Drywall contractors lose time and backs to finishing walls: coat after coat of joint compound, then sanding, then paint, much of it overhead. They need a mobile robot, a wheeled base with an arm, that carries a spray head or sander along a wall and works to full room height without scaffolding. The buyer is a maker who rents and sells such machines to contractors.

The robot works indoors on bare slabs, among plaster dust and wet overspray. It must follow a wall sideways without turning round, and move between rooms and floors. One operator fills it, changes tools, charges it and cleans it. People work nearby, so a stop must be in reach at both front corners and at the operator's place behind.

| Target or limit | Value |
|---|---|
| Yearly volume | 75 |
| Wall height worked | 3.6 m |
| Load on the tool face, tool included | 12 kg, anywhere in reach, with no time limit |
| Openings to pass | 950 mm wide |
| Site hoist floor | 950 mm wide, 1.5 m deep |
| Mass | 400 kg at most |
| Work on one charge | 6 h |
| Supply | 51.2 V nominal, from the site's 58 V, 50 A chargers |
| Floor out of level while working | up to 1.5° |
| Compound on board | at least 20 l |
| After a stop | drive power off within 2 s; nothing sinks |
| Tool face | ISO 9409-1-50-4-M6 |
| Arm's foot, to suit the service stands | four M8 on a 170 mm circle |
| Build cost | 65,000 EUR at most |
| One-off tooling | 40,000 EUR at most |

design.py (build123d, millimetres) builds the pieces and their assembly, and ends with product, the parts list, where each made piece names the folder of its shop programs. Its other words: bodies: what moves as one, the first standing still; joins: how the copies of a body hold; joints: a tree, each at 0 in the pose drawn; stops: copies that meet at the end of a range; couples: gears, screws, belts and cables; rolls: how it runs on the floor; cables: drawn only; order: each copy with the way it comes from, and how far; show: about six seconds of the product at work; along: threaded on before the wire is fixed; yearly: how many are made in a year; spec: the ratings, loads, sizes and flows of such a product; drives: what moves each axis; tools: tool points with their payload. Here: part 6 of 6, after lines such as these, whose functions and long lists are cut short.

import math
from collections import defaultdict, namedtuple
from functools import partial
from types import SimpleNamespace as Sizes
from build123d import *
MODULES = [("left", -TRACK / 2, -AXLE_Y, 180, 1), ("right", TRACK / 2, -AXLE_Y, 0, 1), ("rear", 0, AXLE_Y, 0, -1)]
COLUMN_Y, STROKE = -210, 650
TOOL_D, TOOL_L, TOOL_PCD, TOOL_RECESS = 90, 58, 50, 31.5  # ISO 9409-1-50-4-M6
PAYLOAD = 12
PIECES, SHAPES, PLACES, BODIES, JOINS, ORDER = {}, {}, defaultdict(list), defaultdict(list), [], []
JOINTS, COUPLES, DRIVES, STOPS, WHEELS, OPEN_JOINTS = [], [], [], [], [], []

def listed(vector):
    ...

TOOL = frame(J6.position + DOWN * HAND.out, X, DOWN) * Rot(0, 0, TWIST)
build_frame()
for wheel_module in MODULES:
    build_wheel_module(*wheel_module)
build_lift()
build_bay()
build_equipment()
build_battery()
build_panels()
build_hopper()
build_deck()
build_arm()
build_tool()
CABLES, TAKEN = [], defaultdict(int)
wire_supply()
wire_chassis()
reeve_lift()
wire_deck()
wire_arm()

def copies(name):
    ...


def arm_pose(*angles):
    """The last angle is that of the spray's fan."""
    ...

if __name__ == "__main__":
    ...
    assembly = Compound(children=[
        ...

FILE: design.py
        *copies("Large wave generator"),  # Large wave generator
        *copies("Large output flange"),  # Large output flange
        *copies("Large cable tube"),  # Large cable tube
        *copies("Large brake"),  # Large brake
        *copies("Large brake disc"),  # Large brake disc
        *copies("Large motor encoder ring"),  # Large motor encoder ring
        *copies("Large output encoder ring"),  # Large output encoder ring
        *copies("Large encoder reader"),  # Large encoder reader
        *copies("Large tube bush"),  # Large tube bush
        *copies("Standoff"),  # Standoff
        *copies("Joint driver board"),  # Joint driver board
        *copies("Large seam band"),  # Large seam band
        *copies("Root collar"),  # Root collar
        *copies("Upper arm tube"),  # Upper arm tube
        *copies("Upper arm clamp"),  # Upper arm clamp
        *copies("Neck collar"),  # Neck collar
        *copies("Medium motor sleeve"),  # Medium motor sleeve
        *copies("Medium bearing outer"),  # Medium bearing outer
        *copies("Medium bearing inner"),  # Medium bearing inner
        *copies("Medium stator"),  # Medium stator
        *copies("Medium windings"),  # Medium windings
        *copies("Medium rotor shaft"),  # Medium rotor shaft
        *copies("Medium rotor"),  # Medium rotor
        *copies("Medium reducer case"),  # Medium reducer case
        *copies("Medium reducer output"),  # Medium reducer output
        *copies("Medium wave generator"),  # Medium wave generator
        *copies("Medium output flange"),  # Medium output flange
        *copies("Medium cable tube"),  # Medium cable tube
        *copies("Medium brake"),  # Medium brake
        *copies("Medium brake disc"),  # Medium brake disc
        *copies("Medium motor encoder ring"),  # Medium motor encoder ring
        *copies("Medium output encoder ring"),  # Medium output encoder ring
        *copies("Medium encoder reader"),  # Medium encoder reader
        *copies("Medium tube bush"),  # Medium tube bush
        *copies("Medium seam band"),  # Medium seam band
        *copies("Forearm cone"),  # Forearm cone
        *copies("Forearm tube"),  # Forearm tube
        *copies("Forearm clamp"),  # Forearm clamp
        *copies("Wrist cuff"),  # Wrist cuff
        *copies("Small motor sleeve"),  # Small motor sleeve
        *copies("Small bearing outer"),  # Small bearing outer
        *copies("Small bearing inner"),  # Small bearing inner
        *copies("Small stator"),  # Small stator
        *copies("Small windings"),  # Small windings
        *copies("Small rotor shaft"),  # Small rotor shaft
        *copies("Small rotor"),  # Small rotor
        *copies("Small reducer case"),  # Small reducer case
        *copies("Small reducer output"),  # Small reducer output
        *copies("Small wave generator"),  # Small wave generator
        *copies("Small output flange"),  # Small output flange
        *copies("Small cable tube"),  # Small cable tube
        *copies("Small brake"),  # Small brake
        *copies("Small brake disc"),  # Small brake disc
        *copies("Small motor encoder ring"),  # Small motor encoder ring
        *copies("Small output encoder ring"),  # Small output encoder ring
        *copies("Small encoder reader"),  # Small encoder reader
        *copies("Small tube bush"),  # Small tube bush
        *copies("Small seam band"),  # Small seam band
        *copies("Shoulder cap seal"),  # Shoulder cap seal
        *copies("Shoulder cap"),  # Shoulder cap
        *copies("Elbow cap seal"),  # Elbow cap seal
        *copies("Elbow cap"),  # Elbow cap
        *copies("Wrist cap seal"),  # Wrist cap seal
        *copies("Wrist cap"),  # Wrist cap
        *copies("Hand cap seal"),  # Hand cap seal
        *copies("Hand cap"),  # Hand cap
        *copies("Tool flange"),  # Tool flange
        *copies("Force sensor"),  # Force sensor
        *copies("Tool adapter"),  # Tool adapter
        *copies("Tool changer"),  # Tool changer
        *copies("Cage rib"),  # Cage rib
        *copies("Cage hoop"),  # Cage hoop
        *copies("Cage ring"),  # Cage ring
        *copies("Cage plate"),  # Cage plate
        *copies("Gun bracket"),  # Gun bracket
        *copies("Cage hub"),  # Cage hub
        *copies("Spray gun"),  # Spray gun
        *copies("Spray gun head"),  # Spray gun head
        *copies("Spray tip"),  # Spray tip
        *copies("Swivel elbow"),  # Swivel elbow
        *copies("Tip filter"),  # Tip filter
        *copies("Button screw M4x6"),  # Button screw M4x6
        *copies("Button screw M4x8"),  # Button screw M4x8
        *copies("Button screw M4x16"),  # Button screw M4x16
        *copies("Button screw M5x8"),  # Button screw M5x8
        *copies("Button screw M5x12"),  # Button screw M5x12
        *copies("Button screw M6x12"),  # Button screw M6x12
        *copies("Button screw M8x20"),  # Button screw M8x20
        *copies("Button screw M8x25"),  # Button screw M8x25
        *copies("Cable gland"),  # Cable gland
        *copies("Cap screw M3x6"),  # Cap screw M3x6
        *copies("Cap screw M3x8"),  # Cap screw M3x8
        *copies("Cap screw M3x16"),  # Cap screw M3x16
        *copies("Cap screw M3x25"),  # Cap screw M3x25
        *copies("Cap screw M3x35"),  # Cap screw M3x35
        *copies("Cap screw M3x40"),  # Cap screw M3x40
        *copies("Cap screw M4x8"),  # Cap screw M4x8
        *copies("Cap screw M4x10"),  # Cap screw M4x10
        *copies("Cap screw M4x12"),  # Cap screw M4x12
        *copies("Cap screw M4x20"),  # Cap screw M4x20
        *copies("Cap screw M4x25"),  # Cap screw M4x25
        *copies("Cap screw M4x30"),  # Cap screw M4x30
        *copies("Cap screw M4x35"),  # Cap screw M4x35
        *copies("Cap screw M5x8"),  # Cap screw M5x8
        *copies("Cap screw M5x10"),  # Cap screw M5x10
        *copies("Cap screw M5x12"),  # Cap screw M5x12
        *copies("Cap screw M5x16"),  # Cap screw M5x16
        *copies("Cap screw M5x20"),  # Cap screw M5x20
        *copies("Cap screw M5x25"),  # Cap screw M5x25
        *copies("Cap screw M5x30"),  # Cap screw M5x30
        *copies("Cap screw M5x35"),  # Cap screw M5x35
        *copies("Cap screw M6x12"),  # Cap screw M6x12
        *copies("Cap screw M6x16"),  # Cap screw M6x16
        *copies("Cap screw M6x20"),  # Cap screw M6x20
        *copies("Cap screw M6x25"),  # Cap screw M6x25
        *copies("Cap screw M6x30"),  # Cap screw M6x30
        *copies("Cap screw M6x40"),  # Cap screw M6x40
        *copies("Cap screw M6x50"),  # Cap screw M6x50
        *copies("Cap screw M8x16"),  # Cap screw M8x16
        *copies("Cap screw M8x25"),  # Cap screw M8x25
        *copies("Cap screw M8x30"),  # Cap screw M8x30
        *copies("Cap screw M8x35"),  # Cap screw M8x35
        *copies("Cap screw M10x30"),  # Cap screw M10x30
        *copies("Cap screw M10x35"),  # Cap screw M10x35
        *copies("Clinch nut M4"),  # Clinch nut M4
        *copies("Countersunk screw M3x8"),  # Countersunk screw M3x8
        *copies("Countersunk screw M4x10"),  # Countersunk screw M4x10
        *copies("Countersunk screw M4x12"),  # Countersunk screw M4x12
        *copies("Dowel 3x10"),  # Dowel 3x10
        *copies("Dowel 4x8"),  # Dowel 4x8
        *copies("Dowel 6x12"),  # Dowel 6x12
        *copies("Dowel 8x20"),  # Dowel 8x20
        *copies("Lock nut M5"),  # Lock nut M5
        *copies("Lock nut M6"),  # Lock nut M6
        *copies("Nut M4"),  # Nut M4
        *copies("Nut M8"),  # Nut M8
        *copies("Thin nut M4"),  # Thin nut M4
        *copies("Thin nut M8"),  # Thin nut M8
        *copies("Washer M6"),  # Washer M6
    ])

product = {
    "name": "Drywall finishing robot",
    "yearly": 75,
    "pieces": PIECES,
    "bodies": dict(BODIES),
    "joins": JOINS,
    "joints": JOINTS,
    "stops": STOPS,
    "couples": COUPLES,
    "drives": DRIVES,
    "rolls": {"along": [0, -1, 0], "wheels": WHEELS},
    "tools": [{"on": "Tool flange-1", "at": listed((TOOL * Pos(0, 0, TOOL_L)).position), "payload_kg": PAYLOAD}],
    "cables": CABLES,
    "order": ORDER,
    "show": [{"light": True, "move": {"roll": 400}, "seconds": 1},
             {"move": arm_pose(-48, 15, -31, -74, 23, 0), "seconds": 1},
             {"move": arm_pose(-12, 5, -12, -83, -13, 0), "seconds": 0.6, "steady": True},
             {"move": arm_pose(20, 14, -29, -75, -45, 0), "seconds": 0.6, "steady": True},
             {"move": {**arm_pose(20, -3, -42, -45, -45, 90), "lift": STROKE}, "seconds": 1.4},
             {"move": arm_pose(-12, -15, -26, -48, -13, 90), "seconds": 0.6, "steady": True},
             {"move": arm_pose(-48, -1, -45, -44, 23, 90), "seconds": 0.6, "steady": True},
             {"move": {"lift": 0, **{f"{name} steer": 90 for name, *_ in MODULES}}, "seconds": 1}],
    "spec": {"grams": 400000, "volts": 51.2, "run_hours": 6, "mates": [["Tool flange-1", "PCD 50"], ["Arm foot-1", "PCD 170"]]},
}
